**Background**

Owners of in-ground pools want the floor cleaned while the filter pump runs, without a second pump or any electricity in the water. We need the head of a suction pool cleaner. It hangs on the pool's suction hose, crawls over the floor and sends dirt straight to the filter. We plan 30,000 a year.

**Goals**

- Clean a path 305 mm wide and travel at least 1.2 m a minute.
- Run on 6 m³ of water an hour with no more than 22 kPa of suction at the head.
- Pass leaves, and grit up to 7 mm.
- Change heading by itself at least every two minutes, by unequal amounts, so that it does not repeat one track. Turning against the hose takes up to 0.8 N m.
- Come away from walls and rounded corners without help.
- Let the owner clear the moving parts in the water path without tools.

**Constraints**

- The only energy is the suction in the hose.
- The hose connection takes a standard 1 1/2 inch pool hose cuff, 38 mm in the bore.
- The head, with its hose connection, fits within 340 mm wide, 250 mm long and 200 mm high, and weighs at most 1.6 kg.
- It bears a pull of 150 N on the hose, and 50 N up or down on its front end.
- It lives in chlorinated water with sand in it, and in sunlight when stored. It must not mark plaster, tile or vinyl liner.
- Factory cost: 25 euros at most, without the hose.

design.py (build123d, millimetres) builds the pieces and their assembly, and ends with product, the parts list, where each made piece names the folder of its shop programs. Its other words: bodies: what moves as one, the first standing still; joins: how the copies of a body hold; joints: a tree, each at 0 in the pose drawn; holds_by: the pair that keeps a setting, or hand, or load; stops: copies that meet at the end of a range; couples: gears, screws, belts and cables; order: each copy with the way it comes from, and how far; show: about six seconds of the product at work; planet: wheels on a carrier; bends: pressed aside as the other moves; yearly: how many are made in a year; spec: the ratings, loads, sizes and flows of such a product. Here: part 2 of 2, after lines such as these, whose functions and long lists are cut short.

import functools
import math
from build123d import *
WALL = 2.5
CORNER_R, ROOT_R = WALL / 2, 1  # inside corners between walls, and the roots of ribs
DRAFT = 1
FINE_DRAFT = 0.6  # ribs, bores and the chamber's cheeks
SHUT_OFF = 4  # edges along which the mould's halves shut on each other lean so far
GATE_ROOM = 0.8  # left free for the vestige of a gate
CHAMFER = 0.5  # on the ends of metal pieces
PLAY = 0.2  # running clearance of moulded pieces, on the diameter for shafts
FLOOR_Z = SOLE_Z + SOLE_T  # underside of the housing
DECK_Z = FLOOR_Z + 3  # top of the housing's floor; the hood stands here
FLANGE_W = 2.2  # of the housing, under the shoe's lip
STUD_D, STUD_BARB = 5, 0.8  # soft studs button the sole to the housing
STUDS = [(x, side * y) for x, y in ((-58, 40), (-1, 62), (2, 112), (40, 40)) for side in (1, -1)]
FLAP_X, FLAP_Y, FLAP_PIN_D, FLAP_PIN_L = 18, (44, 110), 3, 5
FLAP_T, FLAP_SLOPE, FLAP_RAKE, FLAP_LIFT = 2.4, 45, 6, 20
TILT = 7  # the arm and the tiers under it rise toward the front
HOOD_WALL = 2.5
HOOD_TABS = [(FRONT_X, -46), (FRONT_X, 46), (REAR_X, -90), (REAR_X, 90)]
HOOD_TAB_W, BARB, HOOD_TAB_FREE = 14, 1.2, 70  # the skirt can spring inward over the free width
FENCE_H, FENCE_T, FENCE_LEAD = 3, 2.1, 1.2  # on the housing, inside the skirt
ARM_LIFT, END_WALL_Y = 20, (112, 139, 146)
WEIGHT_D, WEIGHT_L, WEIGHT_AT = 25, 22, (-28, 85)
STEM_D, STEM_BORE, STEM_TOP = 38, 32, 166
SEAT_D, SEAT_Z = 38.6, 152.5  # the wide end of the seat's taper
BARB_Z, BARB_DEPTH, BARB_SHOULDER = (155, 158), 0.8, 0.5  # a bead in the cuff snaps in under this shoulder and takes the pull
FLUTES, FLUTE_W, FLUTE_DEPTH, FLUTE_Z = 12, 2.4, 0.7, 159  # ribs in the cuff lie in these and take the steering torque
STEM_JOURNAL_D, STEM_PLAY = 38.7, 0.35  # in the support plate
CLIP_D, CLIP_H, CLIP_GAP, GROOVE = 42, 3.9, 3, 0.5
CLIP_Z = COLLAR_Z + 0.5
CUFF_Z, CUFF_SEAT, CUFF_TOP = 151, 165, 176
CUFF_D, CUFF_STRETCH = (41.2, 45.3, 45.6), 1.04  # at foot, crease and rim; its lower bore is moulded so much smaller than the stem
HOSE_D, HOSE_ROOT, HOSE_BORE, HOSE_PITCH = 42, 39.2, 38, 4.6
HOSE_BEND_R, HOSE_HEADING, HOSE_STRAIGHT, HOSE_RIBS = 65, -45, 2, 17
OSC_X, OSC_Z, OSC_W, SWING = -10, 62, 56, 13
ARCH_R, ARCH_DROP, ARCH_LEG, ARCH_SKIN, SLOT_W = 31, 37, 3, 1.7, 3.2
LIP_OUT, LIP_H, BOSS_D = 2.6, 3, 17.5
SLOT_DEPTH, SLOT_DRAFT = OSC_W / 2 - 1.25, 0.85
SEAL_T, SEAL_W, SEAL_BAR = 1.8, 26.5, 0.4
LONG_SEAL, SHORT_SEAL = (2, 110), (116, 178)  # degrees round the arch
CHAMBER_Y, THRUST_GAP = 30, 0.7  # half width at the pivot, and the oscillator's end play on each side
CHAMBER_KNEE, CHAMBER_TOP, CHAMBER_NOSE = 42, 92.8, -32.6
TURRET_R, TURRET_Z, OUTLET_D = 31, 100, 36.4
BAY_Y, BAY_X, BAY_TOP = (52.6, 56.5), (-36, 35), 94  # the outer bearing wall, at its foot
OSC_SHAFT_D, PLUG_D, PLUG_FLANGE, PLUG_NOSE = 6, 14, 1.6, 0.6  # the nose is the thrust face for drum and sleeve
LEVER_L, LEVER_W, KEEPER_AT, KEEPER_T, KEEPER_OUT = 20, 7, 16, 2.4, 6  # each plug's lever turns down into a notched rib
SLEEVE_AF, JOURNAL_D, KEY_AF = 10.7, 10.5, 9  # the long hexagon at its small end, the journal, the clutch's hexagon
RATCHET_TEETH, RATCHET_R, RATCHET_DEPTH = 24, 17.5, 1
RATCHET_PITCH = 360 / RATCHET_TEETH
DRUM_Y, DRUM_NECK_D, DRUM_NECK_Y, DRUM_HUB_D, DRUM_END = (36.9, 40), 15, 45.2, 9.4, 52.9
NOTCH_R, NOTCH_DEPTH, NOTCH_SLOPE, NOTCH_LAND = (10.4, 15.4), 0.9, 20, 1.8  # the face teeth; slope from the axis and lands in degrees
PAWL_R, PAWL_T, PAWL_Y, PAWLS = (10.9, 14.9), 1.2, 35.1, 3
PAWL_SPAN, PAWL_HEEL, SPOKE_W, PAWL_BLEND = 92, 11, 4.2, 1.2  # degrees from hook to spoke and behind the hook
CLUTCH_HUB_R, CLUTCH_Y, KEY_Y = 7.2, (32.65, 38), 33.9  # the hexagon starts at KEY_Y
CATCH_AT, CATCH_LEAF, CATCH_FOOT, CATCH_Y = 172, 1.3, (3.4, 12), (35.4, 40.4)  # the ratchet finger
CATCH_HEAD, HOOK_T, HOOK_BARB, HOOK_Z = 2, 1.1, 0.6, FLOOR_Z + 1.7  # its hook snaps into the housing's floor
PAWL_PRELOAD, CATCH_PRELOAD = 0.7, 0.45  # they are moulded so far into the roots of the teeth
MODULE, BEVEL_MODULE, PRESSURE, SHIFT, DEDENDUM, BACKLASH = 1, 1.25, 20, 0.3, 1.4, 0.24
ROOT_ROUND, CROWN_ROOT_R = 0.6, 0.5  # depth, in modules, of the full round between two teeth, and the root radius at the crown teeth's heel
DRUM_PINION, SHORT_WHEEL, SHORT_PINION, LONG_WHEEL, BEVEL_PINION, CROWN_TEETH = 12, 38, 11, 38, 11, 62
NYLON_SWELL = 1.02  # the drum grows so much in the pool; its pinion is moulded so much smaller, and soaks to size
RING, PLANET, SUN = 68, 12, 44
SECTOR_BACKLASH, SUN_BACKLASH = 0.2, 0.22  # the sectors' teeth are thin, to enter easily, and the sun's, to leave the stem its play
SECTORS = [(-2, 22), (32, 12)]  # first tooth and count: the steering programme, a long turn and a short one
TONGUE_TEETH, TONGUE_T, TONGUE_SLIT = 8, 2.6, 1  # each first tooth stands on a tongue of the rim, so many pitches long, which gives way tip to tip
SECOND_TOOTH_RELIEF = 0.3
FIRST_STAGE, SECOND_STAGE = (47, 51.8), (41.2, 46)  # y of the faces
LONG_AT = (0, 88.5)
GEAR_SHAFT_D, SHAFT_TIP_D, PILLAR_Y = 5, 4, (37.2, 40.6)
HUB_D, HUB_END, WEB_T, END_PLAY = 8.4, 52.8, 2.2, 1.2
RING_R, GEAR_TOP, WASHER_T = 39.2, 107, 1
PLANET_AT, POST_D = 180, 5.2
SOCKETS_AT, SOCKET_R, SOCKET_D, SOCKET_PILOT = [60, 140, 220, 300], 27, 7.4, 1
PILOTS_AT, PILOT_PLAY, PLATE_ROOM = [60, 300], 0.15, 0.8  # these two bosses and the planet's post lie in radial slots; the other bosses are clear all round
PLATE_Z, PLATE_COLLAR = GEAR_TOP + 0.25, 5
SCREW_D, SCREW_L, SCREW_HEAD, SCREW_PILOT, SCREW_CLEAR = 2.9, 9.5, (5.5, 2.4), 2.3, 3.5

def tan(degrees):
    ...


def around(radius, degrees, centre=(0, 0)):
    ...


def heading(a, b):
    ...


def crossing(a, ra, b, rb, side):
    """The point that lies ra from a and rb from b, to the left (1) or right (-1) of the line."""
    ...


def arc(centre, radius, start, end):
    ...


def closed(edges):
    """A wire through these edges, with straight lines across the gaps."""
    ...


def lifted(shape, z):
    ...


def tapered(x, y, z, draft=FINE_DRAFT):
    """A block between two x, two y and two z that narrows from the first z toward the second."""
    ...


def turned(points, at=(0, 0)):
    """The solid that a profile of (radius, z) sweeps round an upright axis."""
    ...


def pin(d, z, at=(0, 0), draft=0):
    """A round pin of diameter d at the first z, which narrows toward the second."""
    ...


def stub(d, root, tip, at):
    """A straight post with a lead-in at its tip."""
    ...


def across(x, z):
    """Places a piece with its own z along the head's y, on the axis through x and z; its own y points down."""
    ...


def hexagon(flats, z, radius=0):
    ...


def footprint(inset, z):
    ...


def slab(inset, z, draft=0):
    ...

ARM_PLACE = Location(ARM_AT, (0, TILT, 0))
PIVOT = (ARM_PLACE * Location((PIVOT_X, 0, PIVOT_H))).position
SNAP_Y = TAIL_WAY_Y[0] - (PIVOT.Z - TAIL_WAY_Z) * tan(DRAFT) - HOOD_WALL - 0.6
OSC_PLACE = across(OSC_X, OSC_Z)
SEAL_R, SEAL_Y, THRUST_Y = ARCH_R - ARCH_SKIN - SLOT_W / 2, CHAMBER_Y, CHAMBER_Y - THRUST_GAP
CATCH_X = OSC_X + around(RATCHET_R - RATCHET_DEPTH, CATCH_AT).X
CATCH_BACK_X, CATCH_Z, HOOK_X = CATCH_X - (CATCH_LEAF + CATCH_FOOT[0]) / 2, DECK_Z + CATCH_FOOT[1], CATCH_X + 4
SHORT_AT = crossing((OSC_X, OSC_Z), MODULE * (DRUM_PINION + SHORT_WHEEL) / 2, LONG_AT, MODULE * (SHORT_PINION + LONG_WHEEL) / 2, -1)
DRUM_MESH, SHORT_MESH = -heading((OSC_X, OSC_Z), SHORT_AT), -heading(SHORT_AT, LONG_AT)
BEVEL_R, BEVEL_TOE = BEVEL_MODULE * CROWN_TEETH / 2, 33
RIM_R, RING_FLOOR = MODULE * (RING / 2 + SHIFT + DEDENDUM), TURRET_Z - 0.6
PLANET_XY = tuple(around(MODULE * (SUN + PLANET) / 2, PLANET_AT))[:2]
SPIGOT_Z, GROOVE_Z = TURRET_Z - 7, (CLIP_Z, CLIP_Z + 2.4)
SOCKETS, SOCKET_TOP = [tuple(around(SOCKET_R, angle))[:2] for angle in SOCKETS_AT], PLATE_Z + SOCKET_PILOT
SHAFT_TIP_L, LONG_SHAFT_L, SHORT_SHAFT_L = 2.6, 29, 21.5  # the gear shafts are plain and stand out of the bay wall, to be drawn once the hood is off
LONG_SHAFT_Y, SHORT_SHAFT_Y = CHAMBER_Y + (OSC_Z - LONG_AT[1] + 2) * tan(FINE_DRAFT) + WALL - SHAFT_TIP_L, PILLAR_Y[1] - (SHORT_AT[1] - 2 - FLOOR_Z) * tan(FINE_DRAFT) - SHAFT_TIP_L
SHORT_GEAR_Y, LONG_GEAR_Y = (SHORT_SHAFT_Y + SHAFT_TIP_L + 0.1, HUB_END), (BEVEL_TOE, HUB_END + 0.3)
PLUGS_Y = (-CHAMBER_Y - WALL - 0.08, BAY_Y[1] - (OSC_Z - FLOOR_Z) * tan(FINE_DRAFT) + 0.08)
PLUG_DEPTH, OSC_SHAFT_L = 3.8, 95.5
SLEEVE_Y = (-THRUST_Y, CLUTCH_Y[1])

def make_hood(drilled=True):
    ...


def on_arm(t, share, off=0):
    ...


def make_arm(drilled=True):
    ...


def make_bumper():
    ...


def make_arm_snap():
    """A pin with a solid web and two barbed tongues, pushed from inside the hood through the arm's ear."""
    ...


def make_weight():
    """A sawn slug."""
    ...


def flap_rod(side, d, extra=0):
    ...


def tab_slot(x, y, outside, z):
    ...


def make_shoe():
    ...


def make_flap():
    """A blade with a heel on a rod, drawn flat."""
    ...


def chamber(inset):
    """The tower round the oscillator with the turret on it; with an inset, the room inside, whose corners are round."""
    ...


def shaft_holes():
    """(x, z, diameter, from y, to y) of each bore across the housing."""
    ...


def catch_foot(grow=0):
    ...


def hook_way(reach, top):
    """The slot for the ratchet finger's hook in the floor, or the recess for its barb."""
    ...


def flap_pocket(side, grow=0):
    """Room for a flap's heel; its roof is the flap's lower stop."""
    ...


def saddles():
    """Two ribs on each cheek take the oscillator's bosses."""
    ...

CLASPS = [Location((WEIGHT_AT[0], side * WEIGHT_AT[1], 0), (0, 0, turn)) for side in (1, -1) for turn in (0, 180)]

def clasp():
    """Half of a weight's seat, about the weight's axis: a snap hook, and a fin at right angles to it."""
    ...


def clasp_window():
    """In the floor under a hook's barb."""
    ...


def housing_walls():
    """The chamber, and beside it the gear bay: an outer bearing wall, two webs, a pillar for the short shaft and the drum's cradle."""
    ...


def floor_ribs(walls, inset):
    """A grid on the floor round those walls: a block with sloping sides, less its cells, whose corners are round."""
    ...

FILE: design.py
def make_gear_housing():
    skirt, fence, walls = HOOD_WALL + 0.3, (DECK_Z, DECK_Z + FENCE_H), housing_walls()
    with BuildPart() as housing:
        add(slab(-FLANGE_W, (FLOOR_Z, DECK_Z)))
        gaps = [tapered((x - 6, x + 6), (y - HOOD_TAB_FREE / 2, y + HOOD_TAB_FREE / 2), fence, 0) for x, y in HOOD_TABS]
        ramp = Solid.make_loft([footprint(skirt, fence[0]), footprint(skirt, fence[0] + 0.8), footprint(skirt + FENCE_LEAD, fence[1])], ruled=True)
        add(ramp - [slab(skirt + FENCE_T, fence), *gaps])  # leads the hood's skirt in and locates it
        add(floor_ribs(walls, skirt + 1))
        add(walls)
        add(tapered((BAY_X[0] + 4, HOOK_X - HOOK_BARB - 0.3), (CHAMBER_Y + 1, CATCH_Y[1] + 2), (FLOOR_Z, CATCH_Z)))  # takes the ratchet finger
        add([piece.moved(place) for place in CLASPS for piece in clasp()])
        add([clasp_window().moved(place) for place in CLASPS], mode=Mode.SUBTRACT)
        add([catch_foot(0.03), hook_way(0.05, DECK_Z), hook_way(HOOK_BARB + 0.4, HOOK_Z)], mode=Mode.SUBTRACT)
        add([flap_pocket(side, WALL) for side in (1, -1)])
        add([room for side in (1, -1) for room in (flap_pocket(side), flap_rod(side, FLAP_PIN_D + 0.3, GATE_ROOM))], mode=Mode.SUBTRACT)
        add([pin(STUD_D + PLAY, (FLOOR_Z, DECK_Z), at) for at in STUDS], mode=Mode.SUBTRACT)
        add(chamber(WALL), mode=Mode.SUBTRACT)
        add(saddles())
        # on the turret: the outlet that guides the stem, the planet's post, and screw bosses for the support plate
        add(pin(OUTLET_D + 4.2, (TURRET_Z - 1, SPIGOT_Z), draft=DRAFT))
        fillet(housing.edges().filter_by(GeomType.CIRCLE).filter_by_position(Axis.Z, TURRET_Z - WALL - 0.1, TURRET_Z - WALL + 0.1).sort_by(SortBy.RADIUS)[0], CORNER_R)
        add(turned([(0, SPIGOT_Z), (OUTLET_D / 2, SPIGOT_Z), (OUTLET_D / 2 + 0.06, TURRET_Z - 0.3), (OUTLET_D / 2 + 0.36, TURRET_Z), (0, TURRET_Z)]), mode=Mode.SUBTRACT)
        add(stub(POST_D, TURRET_Z, PLATE_Z + WALL, PLANET_XY))
        add([pin(SOCKET_D, (TURRET_Z, SOCKET_TOP), at, DRAFT) for at in SOCKETS])
        r = SCREW_PILOT / 2
        add([turned([(0, TURRET_Z), (r - 0.04, TURRET_Z), (r + 0.04, SOCKET_TOP - 0.4), (r + 0.4, SOCKET_TOP), (0, SOCKET_TOP)], at) for at in SOCKETS], mode=Mode.SUBTRACT)
        add([pin(d, (a, b)).moved(across(x, z)) for x, z, d, a, b in shaft_holes()], mode=Mode.SUBTRACT)
        add([tab_slot(x, y, 0, (FLOOR_Z, DECK_Z)) for x, y in HOOD_TABS], mode=Mode.SUBTRACT)
    return housing.part


# ---------------------------------------------------------------- oscillator, seals, sleeve, clutch and ratchet

def band(radius, width, span, z, centre=(0, ARCH_DROP)):
    """A strip round the arch; span counts from one leg over the crown to the other."""
    return lifted(closed([arc(centre, radius + width / 2, -span[0], -span[1]), arc(centre, radius - width / 2, -span[1], -span[0])]), z)


def arch_outline(inset, z):
    """The oscillator's section: an arch with a lip on each leg and the pivot boss on its crown."""
    outer, inner, boss, foot = ARCH_R - inset, ARCH_R - 2 * ARCH_SKIN - SLOT_W + inset, BOSS_D / 2 - inset, ARCH_DROP + ARCH_LEG - inset
    blend = crossing((0, 0), BOSS_D / 2 + 2, (0, ARCH_DROP), ARCH_R + 2, -1)
    to_boss, to_arch = heading(blend, (0, 0)) % 360, heading(blend, (0, ARCH_DROP))
    to_root = math.degrees(math.asin((ARCH_LEG - LIP_H - ROOT_R) / (ARCH_R + ROOT_R)))  # the lip strikes the chamber, so its root is round
    root = arc(tuple(around(ARCH_R + ROOT_R, to_root, (0, ARCH_DROP))), ROOT_R + inset, to_root + 180, 90)
    right = [arc(blend, 2 + inset, to_boss, to_arch), arc((0, ARCH_DROP), outer, to_arch - 180, to_root), root,
             *[Edge.make_line(a, b) for a, b in [(root @ 1, (outer + LIP_OUT, (root @ 1).Y)), ((outer + LIP_OUT, foot), (inner + 1.5, foot))]]]
    left = [e.mirror(Plane.YZ).reversed() for e in right[::-1]]
    return lifted(closed([arc((0, 0), boss, -to_boss, to_boss - 180), *right, arc((0, ARCH_DROP), inner, 0, -180), *left]), z)


def sleeve_flats(y):
    return SLEEVE_AF + 2 * (THRUST_Y - y) * tan(0.55)


def make_oscillator():
    edge = OSC_W / 2 * tan(DRAFT)
    with BuildPart() as oscillator:
        add(Solid.make_loft([arch_outline(edge, -OSC_W / 2), arch_outline(0, 0), arch_outline(edge, OSC_W / 2)], ruled=True))
        add([pin(BOSS_D - 0.9, (side * (OSC_W / 2 - 0.2), side * THRUST_Y), draft=2).split(Plane.XZ.offset(-ARCH_DROP + ARCH_R - 1.3)) for side in (1, -1)])
        for turn in (0, 180):
            for span in (LONG_SEAL, SHORT_SEAL):
                slot = [band(SEAL_R, SLOT_W - 2 * (OSC_W / 2 - z) * tan(SLOT_DRAFT), (span[0] - 0.6 - k, span[1] + 0.6 + k), z) for z, k in ((OSC_W / 2 - SLOT_DEPTH, 0), (OSC_W / 2, 0.8))]
                add(Solid.make_loft(slot, ruled=True).rotate(Axis.Y, turn), mode=Mode.SUBTRACT)
        add(Solid.make_loft([hexagon(sleeve_flats(y) + 0.06, y, CORNER_R) for y in (-THRUST_Y, THRUST_Y)], ruled=True), mode=Mode.SUBTRACT)
    return oscillator.part


def seal(span):
    """A curved strip with a slide bar, about its centre of curvature, its crown toward -y."""
    half = (span[1] - span[0]) / 2
    with BuildPart() as strip:
        extrude(Face(band(SEAL_R - SEAL_BAR / 2, SEAL_T, (90 - half, 90 + half), 0, (0, 0))), amount=SEAL_W, dir=(0, 0, 1))
        bar = Solid.extrude(Face(band(SEAL_R + SEAL_T / 2 - SEAL_BAR / 2, 2 * SEAL_BAR, (90 - half, 90 + half), SEAL_W / 3, (0, 0))), (0, 0, 2))
        reach = around(SEAL_R, 96 - half).X
        add(bar & tapered((-reach, reach), (-2 * SEAL_R, 0), (0, SEAL_W), 0))
    return strip.part


def make_long_seal():
    return seal(LONG_SEAL)


def make_short_seal():
    return seal(SHORT_SEAL)


def seal_place(span, turn):
    return OSC_PLACE * Location((0, 0, 0), (0, turn, 0)) * Location((0, ARCH_DROP, SEAL_Y - SEAL_W), (0, 0, 90 - sum(span) / 2))


def make_oscillator_sleeve():
    with BuildPart() as sleeve:
        add(Solid.make_loft([hexagon(sleeve_flats(y), y, CORNER_R) for y in (SLEEVE_Y[0], THRUST_Y - 0.5)], ruled=True))
        add(pin(JOURNAL_D, (THRUST_Y - 0.5, KEY_Y)))
        add(Solid.make_loft([hexagon(KEY_AF - k, y) for y, k in ((KEY_Y, 0), (SLEEVE_Y[1] - 0.7, 0), (SLEEVE_Y[1], 1))], ruled=True))
        add(turned([(0, SLEEVE_Y[0]), (OSC_SHAFT_D / 2 + 0.6, SLEEVE_Y[0]), (0, SLEEVE_Y[0] + OSC_SHAFT_D / 2 + 0.6)]), mode=Mode.SUBTRACT)
        Hole((OSC_SHAFT_D + PLAY) / 2)
    return sleeve.part


def shaft(d, length, tip=0):
    """A stainless pin with chamfered ends; with a tip, its first end is stepped down."""
    r, c = d / 2, CHAMFER
    start = [(SHAFT_TIP_D / 2 - c, 0), (SHAFT_TIP_D / 2, c), (SHAFT_TIP_D / 2, tip), (r, tip)] if tip else [(r - c, 0), (r, c)]
    with BuildPart() as part:
        with BuildSketch(Plane.XZ):
            Polygon((0, 0), *start, (r, length - c), (r - c, length), (0, length), align=None)
        revolve(axis=Axis.Z)
    return part.part


def make_oscillator_shaft():
    return shaft(OSC_SHAFT_D, OSC_SHAFT_L)


def make_long_shaft():
    return shaft(GEAR_SHAFT_D, LONG_SHAFT_L, SHAFT_TIP_L)


def make_short_shaft():
    return shaft(GEAR_SHAFT_D, SHORT_SHAFT_L, SHAFT_TIP_L)


def make_shaft_plug():
    """z = 0 is the face of its flange. The plain shaft slides in its bore; with the lever turned up out of its notch, the plug pulls out by hand."""
    r, bore, top, face = PLUG_D / 2 + 0.02, OSC_SHAFT_D / 2 + 0.05, PLUG_DEPTH + PLUG_FLANGE, -WALL - PLUG_NOSE
    with BuildPart() as plug:
        with BuildSketch():
            Circle(r + 1.6)
            with Locations((LEVER_L / 2, 0)):
                RectangleRounded(LEVER_L, LEVER_W, 1)
        extrude(amount=PLUG_FLANGE)
        add(turned([(0, face), (DRUM_HUB_D / 2, face), (DRUM_HUB_D / 2 + PLUG_NOSE, -WALL), (r - 0.4, -WALL), (r, 0.4 - WALL), (r, 0), (bore + 2, 0), (bore + 1.9, top), (0, top)]))
        add(tapered((bore + 1, KEEPER_AT - KEEPER_T), (-PLUG_FLANGE / 2, PLUG_FLANGE / 2), (PLUG_FLANGE, top - 0.2), DRAFT))  # a wing to grip
        add(turned([(0, face), (bore + 0.4, face), (bore, face + 0.4), (bore, PLUG_DEPTH), (0, PLUG_DEPTH)]), mode=Mode.SUBTRACT)
    return plug.part


def wedge(radii, profile):
    """A tooth, or a gap between teeth, on a face: its profile of (degrees, z) runs out between two radii."""
    return Solid.make_loft([Wire.make_polygon([(r, r * tan(a), z) for a, z in profile]) for r in radii], ruled=True)


def slope_angle(height):
    """The degrees that the driving face of a face tooth leans over that height."""
    return math.degrees(height * tan(NOTCH_SLOPE) / (sum(PAWL_R) / 2))


def make_clutch():
    """A hub with long flat pawls, drawn as moulded, whose hooks draw the drum round on one stroke and click back on the other.
    Its stepped bore takes the sleeve one way round only; its end is piloted in the drum, and a jig clocks it by the spokes."""
    back, tip, mouth = PAWL_Y + PAWL_T, DRUM_Y[0] + NOTCH_DEPTH + PAWL_PRELOAD, JOURNAL_D / 2 + PLAY / 2
    hub, half = CLUTCH_HUB_R - 0.1, lambda r: math.degrees(math.asin(SPOKE_W / 2 / r))  # half the angle that a spoke fills
    inner, outer = (PAWL_SPAN + half(r) for r in PAWL_R)
    corners = [around(r, PAWL_SPAN + side * half(r) + 360 * k / PAWLS) for k in range(PAWLS) for r, side in ((hub, 1), (hub, -1), (PAWL_R[0], -1))]
    hook = wedge((PAWL_R[0] + 0.1, PAWL_R[1] - 0.3), [(0.5 - PAWL_HEEL, back), (-NOTCH_LAND, tip), (0, tip), (slope_angle(tip - back), back)])
    with BuildPart() as clutch:
        with BuildSketch(Plane.XY.offset(PAWL_Y)) as star:
            Circle(hub)
            with PolarLocations(0, PAWLS):
                add(Face(closed([arc((0, 0), PAWL_R[1], -PAWL_HEEL, outer), arc((0, 0), PAWL_R[0], inner, -PAWL_HEEL)])))
            with PolarLocations(0, PAWLS, PAWL_SPAN):
                Rectangle(PAWL_R[0] + 1, SPOKE_W, align=(Align.MIN, Align.CENTER))
            fillet([v for v in star.vertices() if any((Vector(v.X, v.Y) - corner).length < 0.01 for corner in corners)], PAWL_BLEND)
        extrude(amount=PAWL_T)
        add([hook.rotate(Axis.Z, 360 * k / PAWLS) for k in range(PAWLS)])
        add(turned([(0, CLUTCH_Y[0]), (CLUTCH_HUB_R, CLUTCH_Y[0]), (CLUTCH_HUB_R, CLUTCH_Y[1] - 0.3), (CLUTCH_HUB_R - 0.3, CLUTCH_Y[1]), (0, CLUTCH_Y[1])]))
        add(turned([(0, CLUTCH_Y[0]), (mouth + 0.4, CLUTCH_Y[0]), (mouth, CLUTCH_Y[0] + 0.4), (mouth, KEY_Y + PLAY), (KEY_AF / 2 - 0.2, KEY_Y + 0.9), (0, KEY_Y + 0.9)]), mode=Mode.SUBTRACT)
        with BuildSketch(Plane.XY.offset(CLUTCH_Y[0])):
            RegularPolygon((KEY_AF + 0.08) / math.sqrt(3), 6)
        extrude(amount=CLUTCH_Y[1] - CLUTCH_Y[0], mode=Mode.SUBTRACT)
    return clutch.part


def saw_teeth(before, after, at):
    """Ratchet teeth: at each steep face, the first of them at that angle, the radius steps from before to after."""
    return Wire.make_polygon([around(r, at + k * RATCHET_PITCH) for k in range(RATCHET_TEETH) for r in (before, after)])


def make_ratchet_drum():
    """A disc with the finger's teeth on its rim and the clutch's on its face, a neck and a pinion; the pawls keep its hub against the plug."""
    (low, high), lean, floor, bore = DRUM_Y, slope_angle(NOTCH_DEPTH), CLUTCH_Y[1] + 0.6, (OSC_SHAFT_D + PLAY) / 2
    pilot, draw = CLUTCH_HUB_R + 0.15, (DRUM_END - floor) / 2 * tan(0.55)
    notch = wedge(NOTCH_R, [(lean + NOTCH_LAND - RATCHET_PITCH, low), (-NOTCH_LAND, low + NOTCH_DEPTH), (0, low + NOTCH_DEPTH), (lean, low)])
    pinion = gear_outline(DRUM_PINION, SHIFT, DRUM_MESH).scale(1 / NYLON_SWELL, about=(0, 0, 0))
    with BuildPart() as drum:
        extrude(lifted(Face(saw_teeth(RATCHET_R - RATCHET_DEPTH, RATCHET_R, CATCH_AT + RATCHET_PITCH / 2)), low), amount=high - low, dir=(0, 0, 1))
        add(pin(DRUM_NECK_D, (high, DRUM_NECK_Y), draft=DRAFT))
        extrude(lifted(Face(pinion), DRUM_NECK_Y), amount=FIRST_STAGE[1] + 0.4 - DRUM_NECK_Y, dir=(0, 0, 1))
        add(pin(DRUM_HUB_D, (FIRST_STAGE[1], DRUM_END)))
        add([notch.rotate(Axis.Z, k * RATCHET_PITCH) for k in range(RATCHET_TEETH)], mode=Mode.SUBTRACT)
        add(turned([(0, low), (pilot + 0.4, low), (pilot, low + 0.4), (pilot, floor), (0, floor)]), mode=Mode.SUBTRACT)
        add(turned([(bore + 1.5, floor), (bore + 2.9, floor), (bore + 2.8, DRUM_NECK_Y - 2), (bore + 1.6, DRUM_NECK_Y - 2)]), mode=Mode.SUBTRACT)
        add(turned([(0, floor), (bore + 0.5, floor), (bore + draw - 0.03, floor + 0.5), (bore - 0.03, (floor + DRUM_END) / 2), (bore + draw - 0.03, DRUM_END), (0, DRUM_END)]), mode=Mode.SUBTRACT)
    return drum.part


def make_ratchet_finger():
    """A leaf on a foot with a snap hook, drawn as moulded: the drum's teeth push its tip aside, and it drops in under each."""
    x, root = (CATCH_X + CATCH_PRELOAD, CATCH_X + CATCH_PRELOAD - CATCH_LEAF), CATCH_Z + CATCH_HEAD
    tip = [OSC_Z - 0.1 + (OSC_X - v) * tan(CATCH_AT) for v in x]
    out, catch, back = HOOK_X + HOOK_T, HOOK_Z - 0.1, CATCH_BACK_X - 0.8
    with BuildPart() as finger:
        with BuildSketch(Plane.XZ.offset(-CATCH_Y[1])):
            Polygon((CATCH_X, root), (x[0], tip[0]), (x[1], tip[1]), (CATCH_X - CATCH_LEAF, root), (back, root), (back, CATCH_Z), (HOOK_X, CATCH_Z), (HOOK_X, FLOOR_Z + 0.1),
                    (out - 0.3, FLOOR_Z + 0.1), (out + HOOK_BARB, catch - 0.3), (out + HOOK_BARB, catch), (out, catch), (out, root), align=None)
        extrude(amount=CATCH_Y[1] - CATCH_Y[0])
        add(catch_foot())
    return finger.part


# ---------------------------------------------------------------- gears

def half_tooth(teeth, shift, radius, thinner):
    """Half the angle that an involute tooth fills at that radius."""
    alpha = math.radians(PRESSURE)
    roll = math.acos(min(MODULE * teeth / 2 * math.cos(alpha) / radius, 1))
    return math.degrees((math.pi / 2 + 2 * shift * math.tan(alpha) - thinner / MODULE) / teeth + math.tan(alpha) - alpha - math.tan(roll) + roll)


def flank(teeth, shift, radii, middle, side, thinner):
    return Edge.make_three_point_arc(*(around(r, middle + side * half_tooth(teeth, shift, r, thinner)) for r in (radii[0], sum(radii) / 2, radii[1])))


def gear_outline(teeth, shift, phase, thinner=BACKLASH / 2):
    """Involute teeth with fully rounded roots, the first of them centred at phase."""
    pitch = MODULE * teeth / 2
    root, tip = pitch + (shift - DEDENDUM) * MODULE, pitch + (shift + 1) * MODULE
    blend = root + ROOT_ROUND * MODULE
    start, edges = max(blend, pitch * math.cos(math.radians(PRESSURE))), []
    foot = half_tooth(teeth, shift, start, thinner)
    for k in range(teeth):
        middle = phase + 360 * k / teeth
        edges += [flank(teeth, shift, (start, tip), middle, -1, thinner), flank(teeth, shift, (tip, start), middle, 1, thinner),
                  Edge.make_three_point_arc(around(blend, middle + foot), around(root, middle + 180 / teeth), around(blend, middle + 360 / teeth - foot))]
    return closed(edges)


def toothed(teeth, shift, phase, z, thinner=BACKLASH / 2):
    return Solid.extrude(lifted(Face(gear_outline(teeth, shift, phase, thinner)), z[0]), (0, 0, z[1] - z[0]))


def gap_at(angle, teeth):
    """The phase that turns a gap between two teeth toward that angle."""
    return angle + 180 / teeth


def dish(teeth, inner_r, z):
    """The recess that thins a wheel to its web, from the face at the first z."""
    outer = MODULE * teeth / 2 - 3.8
    return turned([(inner_r, z[0]), (outer, z[0]), (outer - 0.2, z[1]), (inner_r + 0.2, z[1])])


def gear_bore(start, end):
    """A running bore with draft toward both ends."""
    r, rise = (GEAR_SHAFT_D + PLAY) / 2 - 0.03, (end - start) / 2 * tan(0.55)
    return turned([(0, start), (r + rise, start), (r, (start + end) / 2), (r + rise, end), (0, end)])


def make_short_drive_gear():
    with BuildPart() as gear:
        add(toothed(SHORT_WHEEL, -SHIFT, gap_at(DRUM_MESH + 180, SHORT_WHEEL), FIRST_STAGE))
        add(dish(SHORT_WHEEL, HUB_D / 2, (FIRST_STAGE[1], FIRST_STAGE[0] + WEB_T)), mode=Mode.SUBTRACT)
        add(toothed(SHORT_PINION, SHIFT, SHORT_MESH, (DRUM_Y[1] + END_PLAY, FIRST_STAGE[0])))
        add(pin(HUB_D, SHORT_GEAR_Y))
        add(gear_bore(*SHORT_GEAR_Y), mode=Mode.SUBTRACT)
    return gear.part


def make_long_drive_gear():
    """A wheel with a bevel pinion, whose cone has its apex on the stem's axis, at z = 0. The mesh presses its hub on the bay wall; its toe runs free."""
    heel = gear_outline(BEVEL_PINION, SHIFT, -90).scale(BEVEL_MODULE / MODULE, about=(0, 0, 0))
    with BuildPart() as gear:
        add(toothed(LONG_WHEEL, -SHIFT, gap_at(SHORT_MESH + 180, LONG_WHEEL), SECOND_STAGE))
        add(dish(LONG_WHEEL, HUB_D / 2, (SECOND_STAGE[1], SECOND_STAGE[0] + WEB_T)), mode=Mode.SUBTRACT)
        add(Solid.make_loft([lifted(heel.scale(k, about=(0, 0, 0)), z) for k, z in ((BEVEL_TOE / BEVEL_R, BEVEL_TOE), (1, BEVEL_R))], ruled=True))
        extrude(lifted(Face(heel), BEVEL_R), amount=SECOND_STAGE[0] - BEVEL_R, dir=(0, 0, 1))
        add(pin(HUB_D, (SECOND_STAGE[1], LONG_GEAR_Y[1]), draft=DRAFT))
        add(gear_bore(*LONG_GEAR_Y), mode=Mode.SUBTRACT)
    return gear.part


def ring_angle(k):
    """The middle of the gap ahead of that tooth of the space gear."""
    return PLANET_AT + 360 * k / RING


def tongue_slit(first):
    """Frees the tongue that carries a sector's first tooth from the ring below it; it runs out along x."""
    root, end = around(RIM_R + TONGUE_T / 2, ring_angle(first + 1 - TONGUE_TEETH)), around(RIM_R, ring_angle(first + 1))
    z = (RING_FLOOR, RING_FLOOR + TONGUE_SLIT)
    return tapered((0, math.copysign(2 * RING_R, end.X)), (root.Y, end.Y - math.copysign(TONGUE_SLIT / 2, end.Y)), z, 0) - pin(2 * BEVEL_TOE, z)

def make_space_gear():
    """A ring on the turret: bevel teeth all round below, and inside two sectors of teeth with spaces between them."""
    apex, bore, pitch = LONG_AT[1], TURRET_R + 0.25, BEVEL_PINION * BEVEL_MODULE / 2
    root, tip = pitch + (SHIFT + DEDENDUM) * BEVEL_MODULE, pitch + (SHIFT - 1) * BEVEL_MODULE
    half = lambda h: (math.pi / 2 * BEVEL_MODULE - BACKLASH / 2) / 2 + (h - pitch - SHIFT * BEVEL_MODULE) * tan(PRESSURE)
    skirt, upper = BEVEL_TOE - 0.3, (0, 0, GEAR_TOP - RING_FLOOR)
    foot, sole = root + 0.03, math.pi / 2 * BEVEL_MODULE - 0.02
    side = [(half(tip), tip), (half(foot), foot), (sole, foot), (sole, root + 0.3)]
    heel = Wire.make_polygon(side + [(-w, h) for w, h in side[::-1]])
    heel = Plane.XZ.offset(-BEVEL_R) * heel.fillet_2d(CROWN_ROOT_R, [v for v in heel.vertices() if half(tip) + 0.01 < abs(v.X) < sole - 0.01])
    bevel_tooth = Solid.make_loft([lifted(heel.scale(k, about=(0, 0, 0)), apex) for k in ((skirt - 0.3) / BEVEL_R, 1)], ruled=True)
    with BuildPart() as gear:
        add(turned([(bore + 0.3, CHAMBER_TOP), (skirt, CHAMBER_TOP), (skirt, apex + root * skirt / BEVEL_R), (RING_R, apex + root * RING_R / BEVEL_R),
                    (RING_R - 0.2, GEAR_TOP), (RIM_R, GEAR_TOP), (RIM_R, RING_FLOOR), (bore, RING_FLOOR), (bore + 0.06, CHAMBER_TOP + 0.3)]))
        add([bevel_tooth.rotate(Axis.Z, 360 * (k + 0.5) / CROWN_TEETH) for k in range(CROWN_TEETH)])
        with BuildSketch(Plane.XY.offset(RING_FLOOR)):
            for first, count in SECTORS:
                for k in range(first, first + count):
                    radii = (RING * MODULE / 2 - 0.55 + SECOND_TOOTH_RELIEF * (k == first + 1), RIM_R + 0.1)
                    add(Face(closed([flank(RING, SHIFT, radii, ring_angle(k), 1, -SECTOR_BACKLASH), flank(RING, SHIFT, radii[::-1], ring_angle(k + 1), -1, -SECTOR_BACKLASH)])))
        extrude(amount=upper[2], dir=(0, 0, 1))
        for first, _ in SECTORS:
            start, end = ring_angle(first + 1 - TONGUE_TEETH), ring_angle(first + 1)
            add(tongue_slit(first), mode=Mode.SUBTRACT)
            add(Solid.extrude(Face(band(RIM_R + TONGUE_T + 1, 2, (-start, -end), RING_FLOOR, (0, 0))), upper), mode=Mode.SUBTRACT)
            add(tapered((BEVEL_TOE, RING_R + 1), (-TONGUE_SLIT / 2, TONGUE_SLIT / 2), (RING_FLOOR, GEAR_TOP), -FINE_DRAFT).rotate(Axis.Z, end), mode=Mode.SUBTRACT)
    return gear.part


def make_planet_gear():
    with BuildPart() as gear:
        add(toothed(PLANET, SHIFT, PLANET_AT, (TURRET_Z, GEAR_TOP)))
        Hole((POST_D + PLAY) / 2, 2 * GEAR_TOP)
    return gear.part


def seat_r(z):
    """The radius of the taper that takes the hose's cuff."""
    return SEAT_D / 2 - (z - SEAT_Z) * tan(DRAFT)


def make_centre_gear():
    """The hose stem: a spigot and the sun wheel at its foot, a journal in the support plate, the clip's groove above the hood, and the cuff's seat."""
    foot, spigot, r, journal = TURRET_Z + WASHER_T, (OUTLET_D - STEM_PLAY) / 2, STEM_D / 2, PLATE_Z + WALL + PLATE_COLLAR
    low, high = BARB_Z
    barb = seat_r(high) - BARB_DEPTH
    flute = tapered((seat_r(FLUTE_Z) - FLUTE_DEPTH, SEAT_D), (-FLUTE_W / 2, FLUTE_W / 2), (FLUTE_Z, STEM_TOP), -DRAFT)
    with BuildPart() as gear:
        with BuildSketch(Plane.XZ):
            Polygon((0, SPIGOT_Z), (spigot - 0.4, SPIGOT_Z), (spigot - 0.03, SPIGOT_Z + 0.4), (spigot + 0.04, foot), (STEM_JOURNAL_D / 2, foot), (STEM_JOURNAL_D / 2, journal), (r, journal + 1.5),
                    (r, GROOVE_Z[0]), (r - GROOVE, GROOVE_Z[0]), (r - GROOVE, GROOVE_Z[1]), (r, GROOVE_Z[1]), (r, CUFF_Z), (SEAT_D / 2, SEAT_Z),
                    (seat_r(low), low), (barb, low + BARB_SHOULDER), (barb, high - BARB_SHOULDER), (seat_r(high), high),
                    (seat_r(STEM_TOP - 2), STEM_TOP - 2), (seat_r(STEM_TOP) - 0.9, STEM_TOP), (0, STEM_TOP), align=None)
        revolve(axis=Axis.Z)
        add(toothed(SUN, -SHIFT, gap_at(PLANET_AT, SUN), (foot, GEAR_TOP), SUN_BACKLASH))
        add([flute.rotate(Axis.Z, 360 * k / FLUTES) for k in range(FLUTES)], mode=Mode.SUBTRACT)
        add(pin(STEM_BORE, (STEM_TOP, SPIGOT_Z), draft=-0.55), mode=Mode.SUBTRACT)
    return gear.part


def make_sealing_washer():
    """A slippery face seal: the suction presses the turning stem down on it."""
    with BuildPart() as washer:
        with BuildSketch():
            Circle(MODULE * (SUN / 2 - SHIFT - DEDENDUM))
            Circle(OUTLET_D / 2 + 0.15, mode=Mode.SUBTRACT)
        extrude(amount=WASHER_T)
    return washer.part


def plate_seat(width, length, top):
    """A pocket in the support plate's underside, long along x, with a lead-in."""
    def ring(grow, z):
        run, r = (length - width) / 2, width / 2 + grow
        return lifted(closed([arc((run, 0), r, -90, 90), arc((-run, 0), r, 90, 270)]), z)
    return Solid.make_loft([ring(0.3, PLATE_Z), ring(0, PLATE_Z + 0.3), ring(0, top)], ruled=True)


def make_support_plate():
    """Traps the three gears on the turret and is the stem's upper bearing. Three radial slots, 120 degrees apart, centre it however it shrinks;
    it is screwed to four bosses, and leads the hose's pull into the housing."""
    bore, top = (STEM_JOURNAL_D + STEM_PLAY) / 2, PLATE_Z + WALL
    boss = SOCKET_D - 2 * (PLATE_Z - TURRET_Z) * tan(DRAFT)
    with BuildPart() as plate:
        add(turned([(bore + 0.5, PLATE_Z), (RING_R, PLATE_Z), (RING_R - 0.1, top + 1.5), (RING_R - 1.7, top + 1.5), (RING_R - 1.8, top), (bore + 2, top),
                    (bore + 1.9, top + PLATE_COLLAR), (bore + 0.08, top + PLATE_COLLAR), (bore, PLATE_Z + 0.5)]))
        add([pin(SOCKET_D + 2, (top, SOCKET_TOP + WALL), at, DRAFT) for at in SOCKETS])
        for angle, at in zip(SOCKETS_AT, SOCKETS):
            width = boss + (PILOT_PLAY if angle in PILOTS_AT else PLATE_ROOM)
            add(plate_seat(width, boss + PLATE_ROOM, SOCKET_TOP).moved(Location((*at, 0), (0, 0, angle))), mode=Mode.SUBTRACT)
        add([pin(SCREW_CLEAR, (SOCKET_TOP, SOCKET_TOP + WALL), at) for at in SOCKETS], mode=Mode.SUBTRACT)
        add(pin(2 * MODULE * (PLANET / 2 + SHIFT - DEDENDUM), (PLATE_Z, PLATE_Z + GATE_ROOM / 2), PLANET_XY, SHUT_OFF), mode=Mode.SUBTRACT)  # over the planet's gate
        add(plate_seat(POST_D + PILOT_PLAY, POST_D + PLATE_ROOM, top).moved(Location((*PLANET_XY, 0), (0, 0, PLANET_AT))), mode=Mode.SUBTRACT)
    return plate.part


def make_plate_screw():
    """A stainless pan-head screw for plastics, with a cross recess."""
    with BuildPart() as screw:
        Cylinder(SCREW_HEAD[0] / 2, SCREW_HEAD[1], align=(Align.CENTER, Align.CENTER, Align.MIN))
        fillet(screw.edges().sort_by(Axis.Z)[-1], 1)
        Cylinder(SCREW_D / 2, SCREW_L, align=(Align.CENTER, Align.CENTER, Align.MAX))
        with BuildSketch(Plane.XY.offset(SCREW_HEAD[1])):
            Rectangle(SCREW_D, 0.7)
            Rectangle(0.7, SCREW_D)
        extrude(amount=-1.4, mode=Mode.SUBTRACT)
    return screw.part


# ---------------------------------------------------------------- clip, cuff and hose

def make_centre_clip():
    """A split ring that springs into the stem's groove; the split is at the back"""
    bore, lip = STEM_D / 2 + 0.05, STEM_D / 2 - GROOVE + 0.05
    with BuildPart() as clip:
        with BuildSketch(Plane.XZ):
            Polygon((bore, 0), (CLIP_D / 2, 0), (CLIP_D / 2 - 0.1, CLIP_H), (bore, CLIP_H), (bore, GROOVE_Z[1] - CLIP_Z - 0.1), (lip, GROOVE_Z[1] - CLIP_Z - 0.1), (lip, 1.2), align=None)
        revolve(axis=Axis.Z)
        fillet(clip.faces().sort_by(Axis.Z)[-1].outer_wire().edges(), 0.8)
        Box(CLIP_D, CLIP_GAP, 3 * CLIP_H, align=(Align.MIN, Align.CENTER, Align.CENTER), mode=Mode.SUBTRACT)
    return clip.part


def make_hose_cuff():
    """Soft, and drawn as moulded. Its lower bore is stretched over the stem, with a bead for the barb and ribs for the flutes;
    its upper bore follows the hose's first two turns and is welded to them."""
    foot, crease, top = (d / 2 for d in CUFF_D)
    (low, high), crest, root = BARB_Z, HOSE_D / 2, HOSE_ROOT / 2
    grip = seat_r(high) / CUFF_STRETCH
    bead = grip - BARB_DEPTH
    thread = [(r, CUFF_SEAT + (k + f) * HOSE_PITCH) for k in range(HOSE_STRAIGHT) for f, r in ((0, root), (0.1, root), (0.35, crest - 0.1), (0.65, crest - 0.1), (0.9, root))]
    rib = Solid.extrude(Face(Wire.make_polygon([(r, 0.2 - FLUTE_W / 2, z) for r, z in ((grip + 0.3, FLUTE_Z), (grip - FLUTE_DEPTH, FLUTE_Z + 1.5), (grip - FLUTE_DEPTH, CUFF_SEAT), (grip + 0.3, CUFF_SEAT))])), (0, FLUTE_W - 0.4, 0))
    with BuildPart() as cuff:
        with BuildSketch(Plane.XZ):
            Polygon((foot - 0.5, CUFF_Z), (foot, CUFF_Z + 0.7), (crease, CUFF_SEAT), (top, CUFF_TOP), (crest + 0.3, CUFF_TOP), (root, CUFF_SEAT + HOSE_STRAIGHT * HOSE_PITCH), *thread[::-1],
                    (grip, CUFF_SEAT), (grip, high), (bead, high - BARB_SHOULDER), (bead, low + 1.6), (grip, low), (grip, CUFF_Z + 1.5), (STEM_D / 2 + 0.1, CUFF_Z), align=None)
        revolve(axis=Axis.Z)
        add([rib.rotate(Axis.Z, 360 * k / FLUTES) for k in range(FLUTES)])
    return cuff.part


def hose_ring(run, d):
    """The circle of diameter d that lies so far along the hose."""
    straight = HOSE_STRAIGHT * HOSE_PITCH
    angle = max(run - straight, 0) / HOSE_BEND_R
    centre = (HOSE_BEND_R * (1 - math.cos(angle)), 0, min(run, straight) + HOSE_BEND_R * math.sin(angle))
    return Wire.make_circle(d / 2, Plane(centre, x_dir=(math.cos(angle), 0, -math.sin(angle)), z_dir=(math.sin(angle), 0, math.cos(angle))))


def make_hose():
    wave = [(0, HOSE_ROOT), (0.2, HOSE_D - 0.9), (0.5, HOSE_D), (0.8, HOSE_D - 0.9), (1, HOSE_ROOT)]
    ribs = [Solid.make_loft([hose_ring((k + f) * HOSE_PITCH, d) for f, d in wave]) for k in range(HOSE_RIBS)]
    ends = [Face(hose_ring(k * HOSE_PITCH, HOSE_ROOT)) for k in (0, HOSE_RIBS)]
    with BuildPart() as hose:
        add(Solid(Shell([f for r in ribs for f in r.faces() if f.geom_type != GeomType.PLANE] + ends)))
        add(Solid.make_loft([hose_ring(k * HOSE_PITCH, HOSE_BORE) for k in range(-1, HOSE_RIBS + 2)]), mode=Mode.SUBTRACT)
    return hose.part


if __name__ == "__main__":
    plug, snap, weight, long_seal, short_seal = make_shaft_plug(), make_arm_snap(), make_weight(), make_long_seal(), make_short_seal()
    flap, screw = make_flap(), make_plate_screw()
    assembly = Compound(children=[
        Location() * make_gear_housing(),  # Gear housing-1
        Location() * make_shoe(),  # Shoe-1
        *[Location((FLAP_X, 0, FLOOR_Z), (0, FLAP_SLOPE, 0)) * Location((0, 0, 0), (turn, 0, 0)) * flap for turn in (180, 0)],  # Flap
        OSC_PLACE * make_oscillator(),  # Oscillator-1
        *[seal_place(LONG_SEAL, turn) * long_seal for turn in (0, 180)],  # Long seal
        *[seal_place(SHORT_SEAL, turn) * short_seal for turn in (0, 180)],  # Short seal
        OSC_PLACE * make_oscillator_sleeve(),  # Oscillator sleeve-1
        OSC_PLACE * Location((0, 0, (sum(PLUGS_Y) - OSC_SHAFT_L) / 2)) * make_oscillator_shaft(),  # Oscillator shaft-1
        *[OSC_PLACE * Location((0, 0, y), (turn, 0, 0)) * plug for y, turn in zip(PLUGS_Y, (180, 0))],  # Shaft plug
        OSC_PLACE * make_clutch(),  # Clutch-1
        OSC_PLACE * make_ratchet_drum(),  # Ratchet drum-1
        Location() * make_ratchet_finger(),  # Ratchet finger-1
        across(*SHORT_AT) * make_short_drive_gear(),  # Short drive gear-1
        across(*SHORT_AT) * Location((0, 0, SHORT_SHAFT_Y)) * make_short_shaft(),  # Short shaft-1
        across(*LONG_AT) * make_long_drive_gear(),  # Long drive gear-1
        across(*LONG_AT) * Location((0, 0, LONG_SHAFT_Y)) * make_long_shaft(),  # Long shaft-1
        Location() * make_space_gear(),  # Space gear-1
        Location((*PLANET_XY, 0)) * make_planet_gear(),  # Planet gear-1
        Location((0, 0, TURRET_Z)) * make_sealing_washer(),  # Sealing washer-1
        Location() * make_centre_gear(),  # Centre gear-1
        Location() * make_support_plate(),  # Support plate-1
        *[Location((*at, SOCKET_TOP + WALL)) * screw for at in SOCKETS],  # Plate screw
        Location() * make_hood(),  # Hood-1
        Location((0, 0, CLIP_Z), (0, 0, 10)) * make_centre_clip(),  # Centre clip-1
        ARM_PLACE * make_arm(),  # Arm-1
        ARM_PLACE * make_bumper(),  # Bumper-1
        *[Location((WEIGHT_AT[0], side * WEIGHT_AT[1], DECK_Z)) * weight for side in (-1, 1)],  # Weight
        *[Location((PIVOT.X, side * SNAP_Y, PIVOT.Z), (-90 * side, 0, 90)) * snap for side in (-1, 1)],  # Arm snap
        Location() * make_hose_cuff(),  # Hose cuff-1
        Location((0, 0, CUFF_SEAT), (0, 0, HOSE_HEADING)) * make_hose(),  # Hose-1
    ])


def made(name, material, finish, **more):
    return {name: {"folder": name.lower().replace(" ", "_"), "material": material, "finish": finish, **more}}


def hinge(name, at, axis, **more):
    return {"name": name, "type": "hinge", "on": "head", "moves": name, "at": list(at), "axis": axis, **more}


def put(copy, way, travel, **more):
    return {"put": [copy], "from": list(way), "travel": travel, **more}


ACETAL, WHITE, GREY = "acetal (POM)", "#eeede6 plastic", "#9aa0a8 plastic"
UP, DOWN, LEFT, RIGHT = [0, 0, 1], [0, 0, -1], [0, -1, 0], [0, 1, 0]
SEALS = [("Long seal-1", RIGHT), ("Short seal-1", RIGHT), ("Long seal-2", LEFT), ("Short seal-2", LEFT)]
SEAL_TRAVEL = SEAL_Y - SEAL_W - (OSC_W / 2 - SLOT_DEPTH)
LEVER_UP = {"at": [OSC_X, 0, OSC_Z], "axis": RIGHT, "angle": -60}
STROKES, STROKE_TURN = 16, 20 * RATCHET_PITCH
NOSE = tuple((ARM_PLACE * Location(on_arm(0.5, 0.3))).position)

product = {
    "name": "Suction pool cleaner",
    "yearly": 30000,
    "pieces": {
        **made("Gear housing", "ASA", "#2a2d33 plastic"),
        **made("Shoe", "TPU", "#ece8da plastic"),
        **made("Flap", "PP", WHITE),
        **made("Oscillator", "ABS", GREY),
        **made("Long seal", ACETAL, WHITE),
        **made("Short seal", ACETAL, WHITE),
        **made("Oscillator sleeve", ACETAL, WHITE),
        **made("Oscillator shaft", "stainless steel 316", "stainless steel"),
        **made("Shaft plug", ACETAL, WHITE),
        **made("Clutch", ACETAL, WHITE, flexible=True),  # only its pawls bend
        **made("Ratchet drum", "PA6", GREY),  # unlike the acetal of pawls and finger, which rub on it
        **made("Ratchet finger", ACETAL, WHITE, flexible=True),  # only its leaf and hook bend
        **made("Short drive gear", ACETAL, WHITE),
        **made("Short shaft", "stainless steel 316", "stainless steel"),
        **made("Long drive gear", ACETAL, GREY),
        **made("Long shaft", "stainless steel 316", "stainless steel"),
        **made("Space gear", ACETAL, WHITE),
        **made("Planet gear", ACETAL, GREY),
        **made("Sealing washer", "HDPE", WHITE),
        **made("Centre gear", ACETAL, "#2c3552 plastic"),
        **made("Support plate", ACETAL, WHITE),
        "Plate screw": {"bought": "TAPPING 2.9x9.5", "material": "stainless steel 316", "finish": "stainless steel"},
        **made("Hood", "ASA", "#08133c plastic"),
        **made("Centre clip", ACETAL, "#f2f2f0 plastic"),
        **made("Arm", "ASA", "#e6e7e4 plastic"),
        **made("Bumper", "TPU", "#34446a plastic"),
        **made("Weight", "brass C360", "brass"),
        **made("Arm snap", ACETAL, WHITE),
        **made("Hose cuff", "TPE", "#4f7ba6 plastic"),  # cuff and hose are of one polyolefin elastomer, 90 Shore A
        "Hose": {"bought": "corrugated pool cleaner hose 38 mm", "material": "TPE", "finish": "#5b8db3 plastic", "grams": 18},  # a stub of the 10 m hose
    },
    "bodies": {
        "head": ["Gear housing-1"],
        "oscillator": ["Oscillator-1", "Oscillator sleeve-1", "Clutch-1"],
        **{copy.lower(): [copy] for copy, _ in SEALS},
        "drum": ["Ratchet drum-1"],
        "short gear": ["Short drive gear-1"],
        "long gear": ["Long drive gear-1"],
        "space gear": ["Space gear-1"],
        "planet": ["Planet gear-1"],
        "stem": ["Centre gear-1", "Centre clip-1", "Hose cuff-1", "Hose-1"],
        "arm": ["Arm-1", "Bumper-1", "Arm snap-1", "Arm snap-2"],
        "left flap": ["Flap-1"],
        "right flap": ["Flap-2"],
    },
    "joins": [
        ["Shoe-1", "Gear housing-1", "snap"],
        ["Hood-1", "Gear housing-1", "snap"],
        *[[copy, "Gear housing-1", "press"] for copy in ("Shaft plug-1", "Shaft plug-2", "Short shaft-1", "Long shaft-1")],
        ["Ratchet finger-1", "Gear housing-1", "snap"],
        ["Centre clip-1", "Centre gear-1", "snap"],
        ["Hose cuff-1", "Centre gear-1", "snap"],
        ["Hose-1", "Hose cuff-1", "weld"],
        ["Bumper-1", "Arm-1", "snap"],
        *[[copy, "Gear housing-1", "snap"] for copy in ("Weight-1", "Weight-2")],
        *[[copy, "Arm-1", "snap"] for copy in ("Arm snap-1", "Arm snap-2")],
    ],
    # No axis has a motor: the pool pump's suction rocks the oscillator, draws the seals out and presses the flaps down.
    "joints": [
        hinge("oscillator", (OSC_X, 0, OSC_Z), RIGHT, range=[-SWING, SWING], holds_by="load"),
        *[{"name": copy.lower(), "type": "slide", "on": "oscillator", "moves": copy.lower(), "at": [OSC_X, way[1] * OSC_W / 2, OSC_Z - ARCH_DROP + SEAL_R], "axis": way, "range": [-SEAL_TRAVEL, 0], "holds_by": "load"} for copy, way in SEALS],
        hinge("drum", (OSC_X, FIRST_STAGE[0], OSC_Z), RIGHT),
        hinge("short gear", (SHORT_AT[0], FIRST_STAGE[0], SHORT_AT[1]), RIGHT),
        hinge("long gear", (LONG_AT[0], SECOND_STAGE[0], LONG_AT[1]), RIGHT),
        hinge("space gear", (0, 0, TURRET_Z - 3), UP),
        hinge("planet", (*PLANET_XY, TURRET_Z + 3), UP),
        hinge("stem", (0, 0, TURRET_Z), UP),
        # the arm weighs little under water and lies on its ribs; it rides up the curve at a wall's foot, and is a fender where its bumper grips a square wall
        hinge("arm", PIVOT, RIGHT, range=[0, ARM_LIFT], holds_by="load"),
        hinge("left flap", (FLAP_X, -sum(FLAP_Y) / 2, FLOOR_Z), LEFT, range=[0, FLAP_LIFT], holds_by="load"),
        hinge("right flap", (FLAP_X, sum(FLAP_Y) / 2, FLOOR_Z), LEFT, range=[0, FLAP_LIFT], holds_by="load"),
    ],
    "stops": [
        *[{"joint": "oscillator", "at": end, "between": ["Oscillator-1", "Gear housing-1"]} for end in (-SWING, SWING)],
        *[{"joint": "arm", "at": end, "between": ["Arm-1", "Hood-1"]} for end in (0, ARM_LIFT)],
        *[{"joint": copy.lower(), "at": end, "between": [copy, other]} for copy, _ in SEALS for end, other in ((-SEAL_TRAVEL, "Oscillator-1"), (0, "Gear housing-1"))],
        *[{"joint": joint, "at": end, "between": [copy, other]} for joint, copy in (("left flap", "Flap-1"), ("right flap", "Flap-2")) for end, other in ((0, "Gear housing-1"), (FLAP_LIFT, "Shoe-1"))],
    ],
    "bends": [["Clutch-1", "Ratchet drum-1"], ["Ratchet finger-1", "Ratchet drum-1"]],
    "couples": [
        {"follows": "short gear", "drive": "drum", "ratio": -DRUM_PINION / SHORT_WHEEL, "between": ["Short drive gear-1", "Ratchet drum-1"]},
        {"follows": "long gear", "drive": "short gear", "ratio": -SHORT_PINION / LONG_WHEEL, "between": ["Long drive gear-1", "Short drive gear-1"]},
        {"follows": "space gear", "drive": "long gear", "ratio": -BEVEL_PINION / CROWN_TEETH, "between": ["Space gear-1", "Long drive gear-1"]},
        # holds only while a sector passes; in the spaces between, planet and stem run free and the hose untwists
        {"follows": "planet", "drive": "space gear", "ratio": RING / PLANET, "between": ["Planet gear-1", "Space gear-1"]},
        {"follows": "stem", "drive": "planet", "ratio": -PLANET / SUN, "between": ["Centre gear-1", "Planet gear-1"]},
    ],
    # A gripper holds the oscillator up in its saddles and each gear in mesh until its shaft is in, and the housing lies upside down for flaps and shoe
    "order": [
        {"put": ["Gear housing-1"]},
        {"group": "oscillator", "steps": [{"put": ["Oscillator-1"]}, *[put(copy, way, 30) for copy, way in SEALS]]},
        put("@oscillator", DOWN, 70),
        put("Ratchet finger-1", UP, 90),
        {"group": "ratchet", "steps": [{"put": ["Ratchet drum-1"]}, put("Clutch-1", LEFT, 10)]},
        put("@ratchet", UP, 70),
        put("Oscillator sleeve-1", LEFT, 80),
        put("Shaft plug-2", RIGHT, 15, turn=LEVER_UP),
        put("Oscillator shaft-1", LEFT, 105),
        put("Shaft plug-1", LEFT, 15, turn=LEVER_UP),
        put("Short drive gear-1", (SHORT_AT[0] - OSC_X, 0, SHORT_AT[1] - OSC_Z), 50),
        put("Short shaft-1", RIGHT, 25),
        put("Long drive gear-1", (LONG_AT[0] - SHORT_AT[0], 0, LONG_AT[1] - SHORT_AT[1]), 50),
        put("Long shaft-1", RIGHT, 32),
        put("Space gear-1", UP, 25),
        put("Sealing washer-1", UP, 15),
        put("Planet gear-1", UP, 15),
        put("Centre gear-1", UP, 25),
        put("Support plate-1", UP, 75),
        *[put(f"Plate screw-{k + 1}", UP, 15) for k in range(len(SOCKETS))],
        put("Weight-1", UP, 30),
        put("Weight-2", UP, 30),
        put("Flap-1", DOWN, 10),
        put("Flap-2", DOWN, 10),
        put("Shoe-1", DOWN, 25),
        {"group": "arm", "steps": [{"put": ["Arm-1"]}, put("Bumper-1", (tan(TILT), 0, 1), 50)]},
        {"group": "hood", "steps": [{"put": ["Hood-1"]}, put("@arm", UP, 90), put("Arm snap-1", RIGHT, 20), put("Arm snap-2", LEFT, 20)]},
        put("@hood", UP, 165),
        put("Centre clip-1", UP, 40),
        {"group": "hose", "steps": [{"put": ["Hose cuff-1"]}, put("Hose-1", UP, 20)]},
        put("@hose", UP, 25),
    ],
    "show": [{"move": {"oscillator": way * SWING, "drum": (k + 1) * STROKE_TURN + ahead, "arm": ARM_LIFT * max(0, 1 - abs(k - 10) / 4),
                       "left flap": FLAP_LIFT * (k % 4 == 1), "right flap": FLAP_LIFT * (k % 4 == 3)}, "seconds": 0.19}
             for k in range(STROKES) for way, ahead in ((1, SWING - RATCHET_PITCH), (-1, -RATCHET_PITCH / 2))],  # on each return the drum settles back on the finger
    "spec": {"size": [None, 305, None], "grams": 1400,
             "loads": [{"joint": "stem", "newton_metres": 0.8}, {"on": "Centre gear-1", "newtons": 150, "way": UP, "at": [0, 0, STEM_TOP]},
                       *[{"on": "Arm-1", "newtons": 50, "way": way, "at": list(NOSE)} for way in (UP, DOWN)]],
             # the pressure is suction, and the narrowest place is no bore but a slot of 8 x 60 beside each lip of the oscillator
             "flows": [{"of": "water", "bar": 0.22, "in": [OSC_X, 0, FLOOR_Z + 2], "out": [0, 0, STEM_TOP - 2], "bore": 8}]},
}
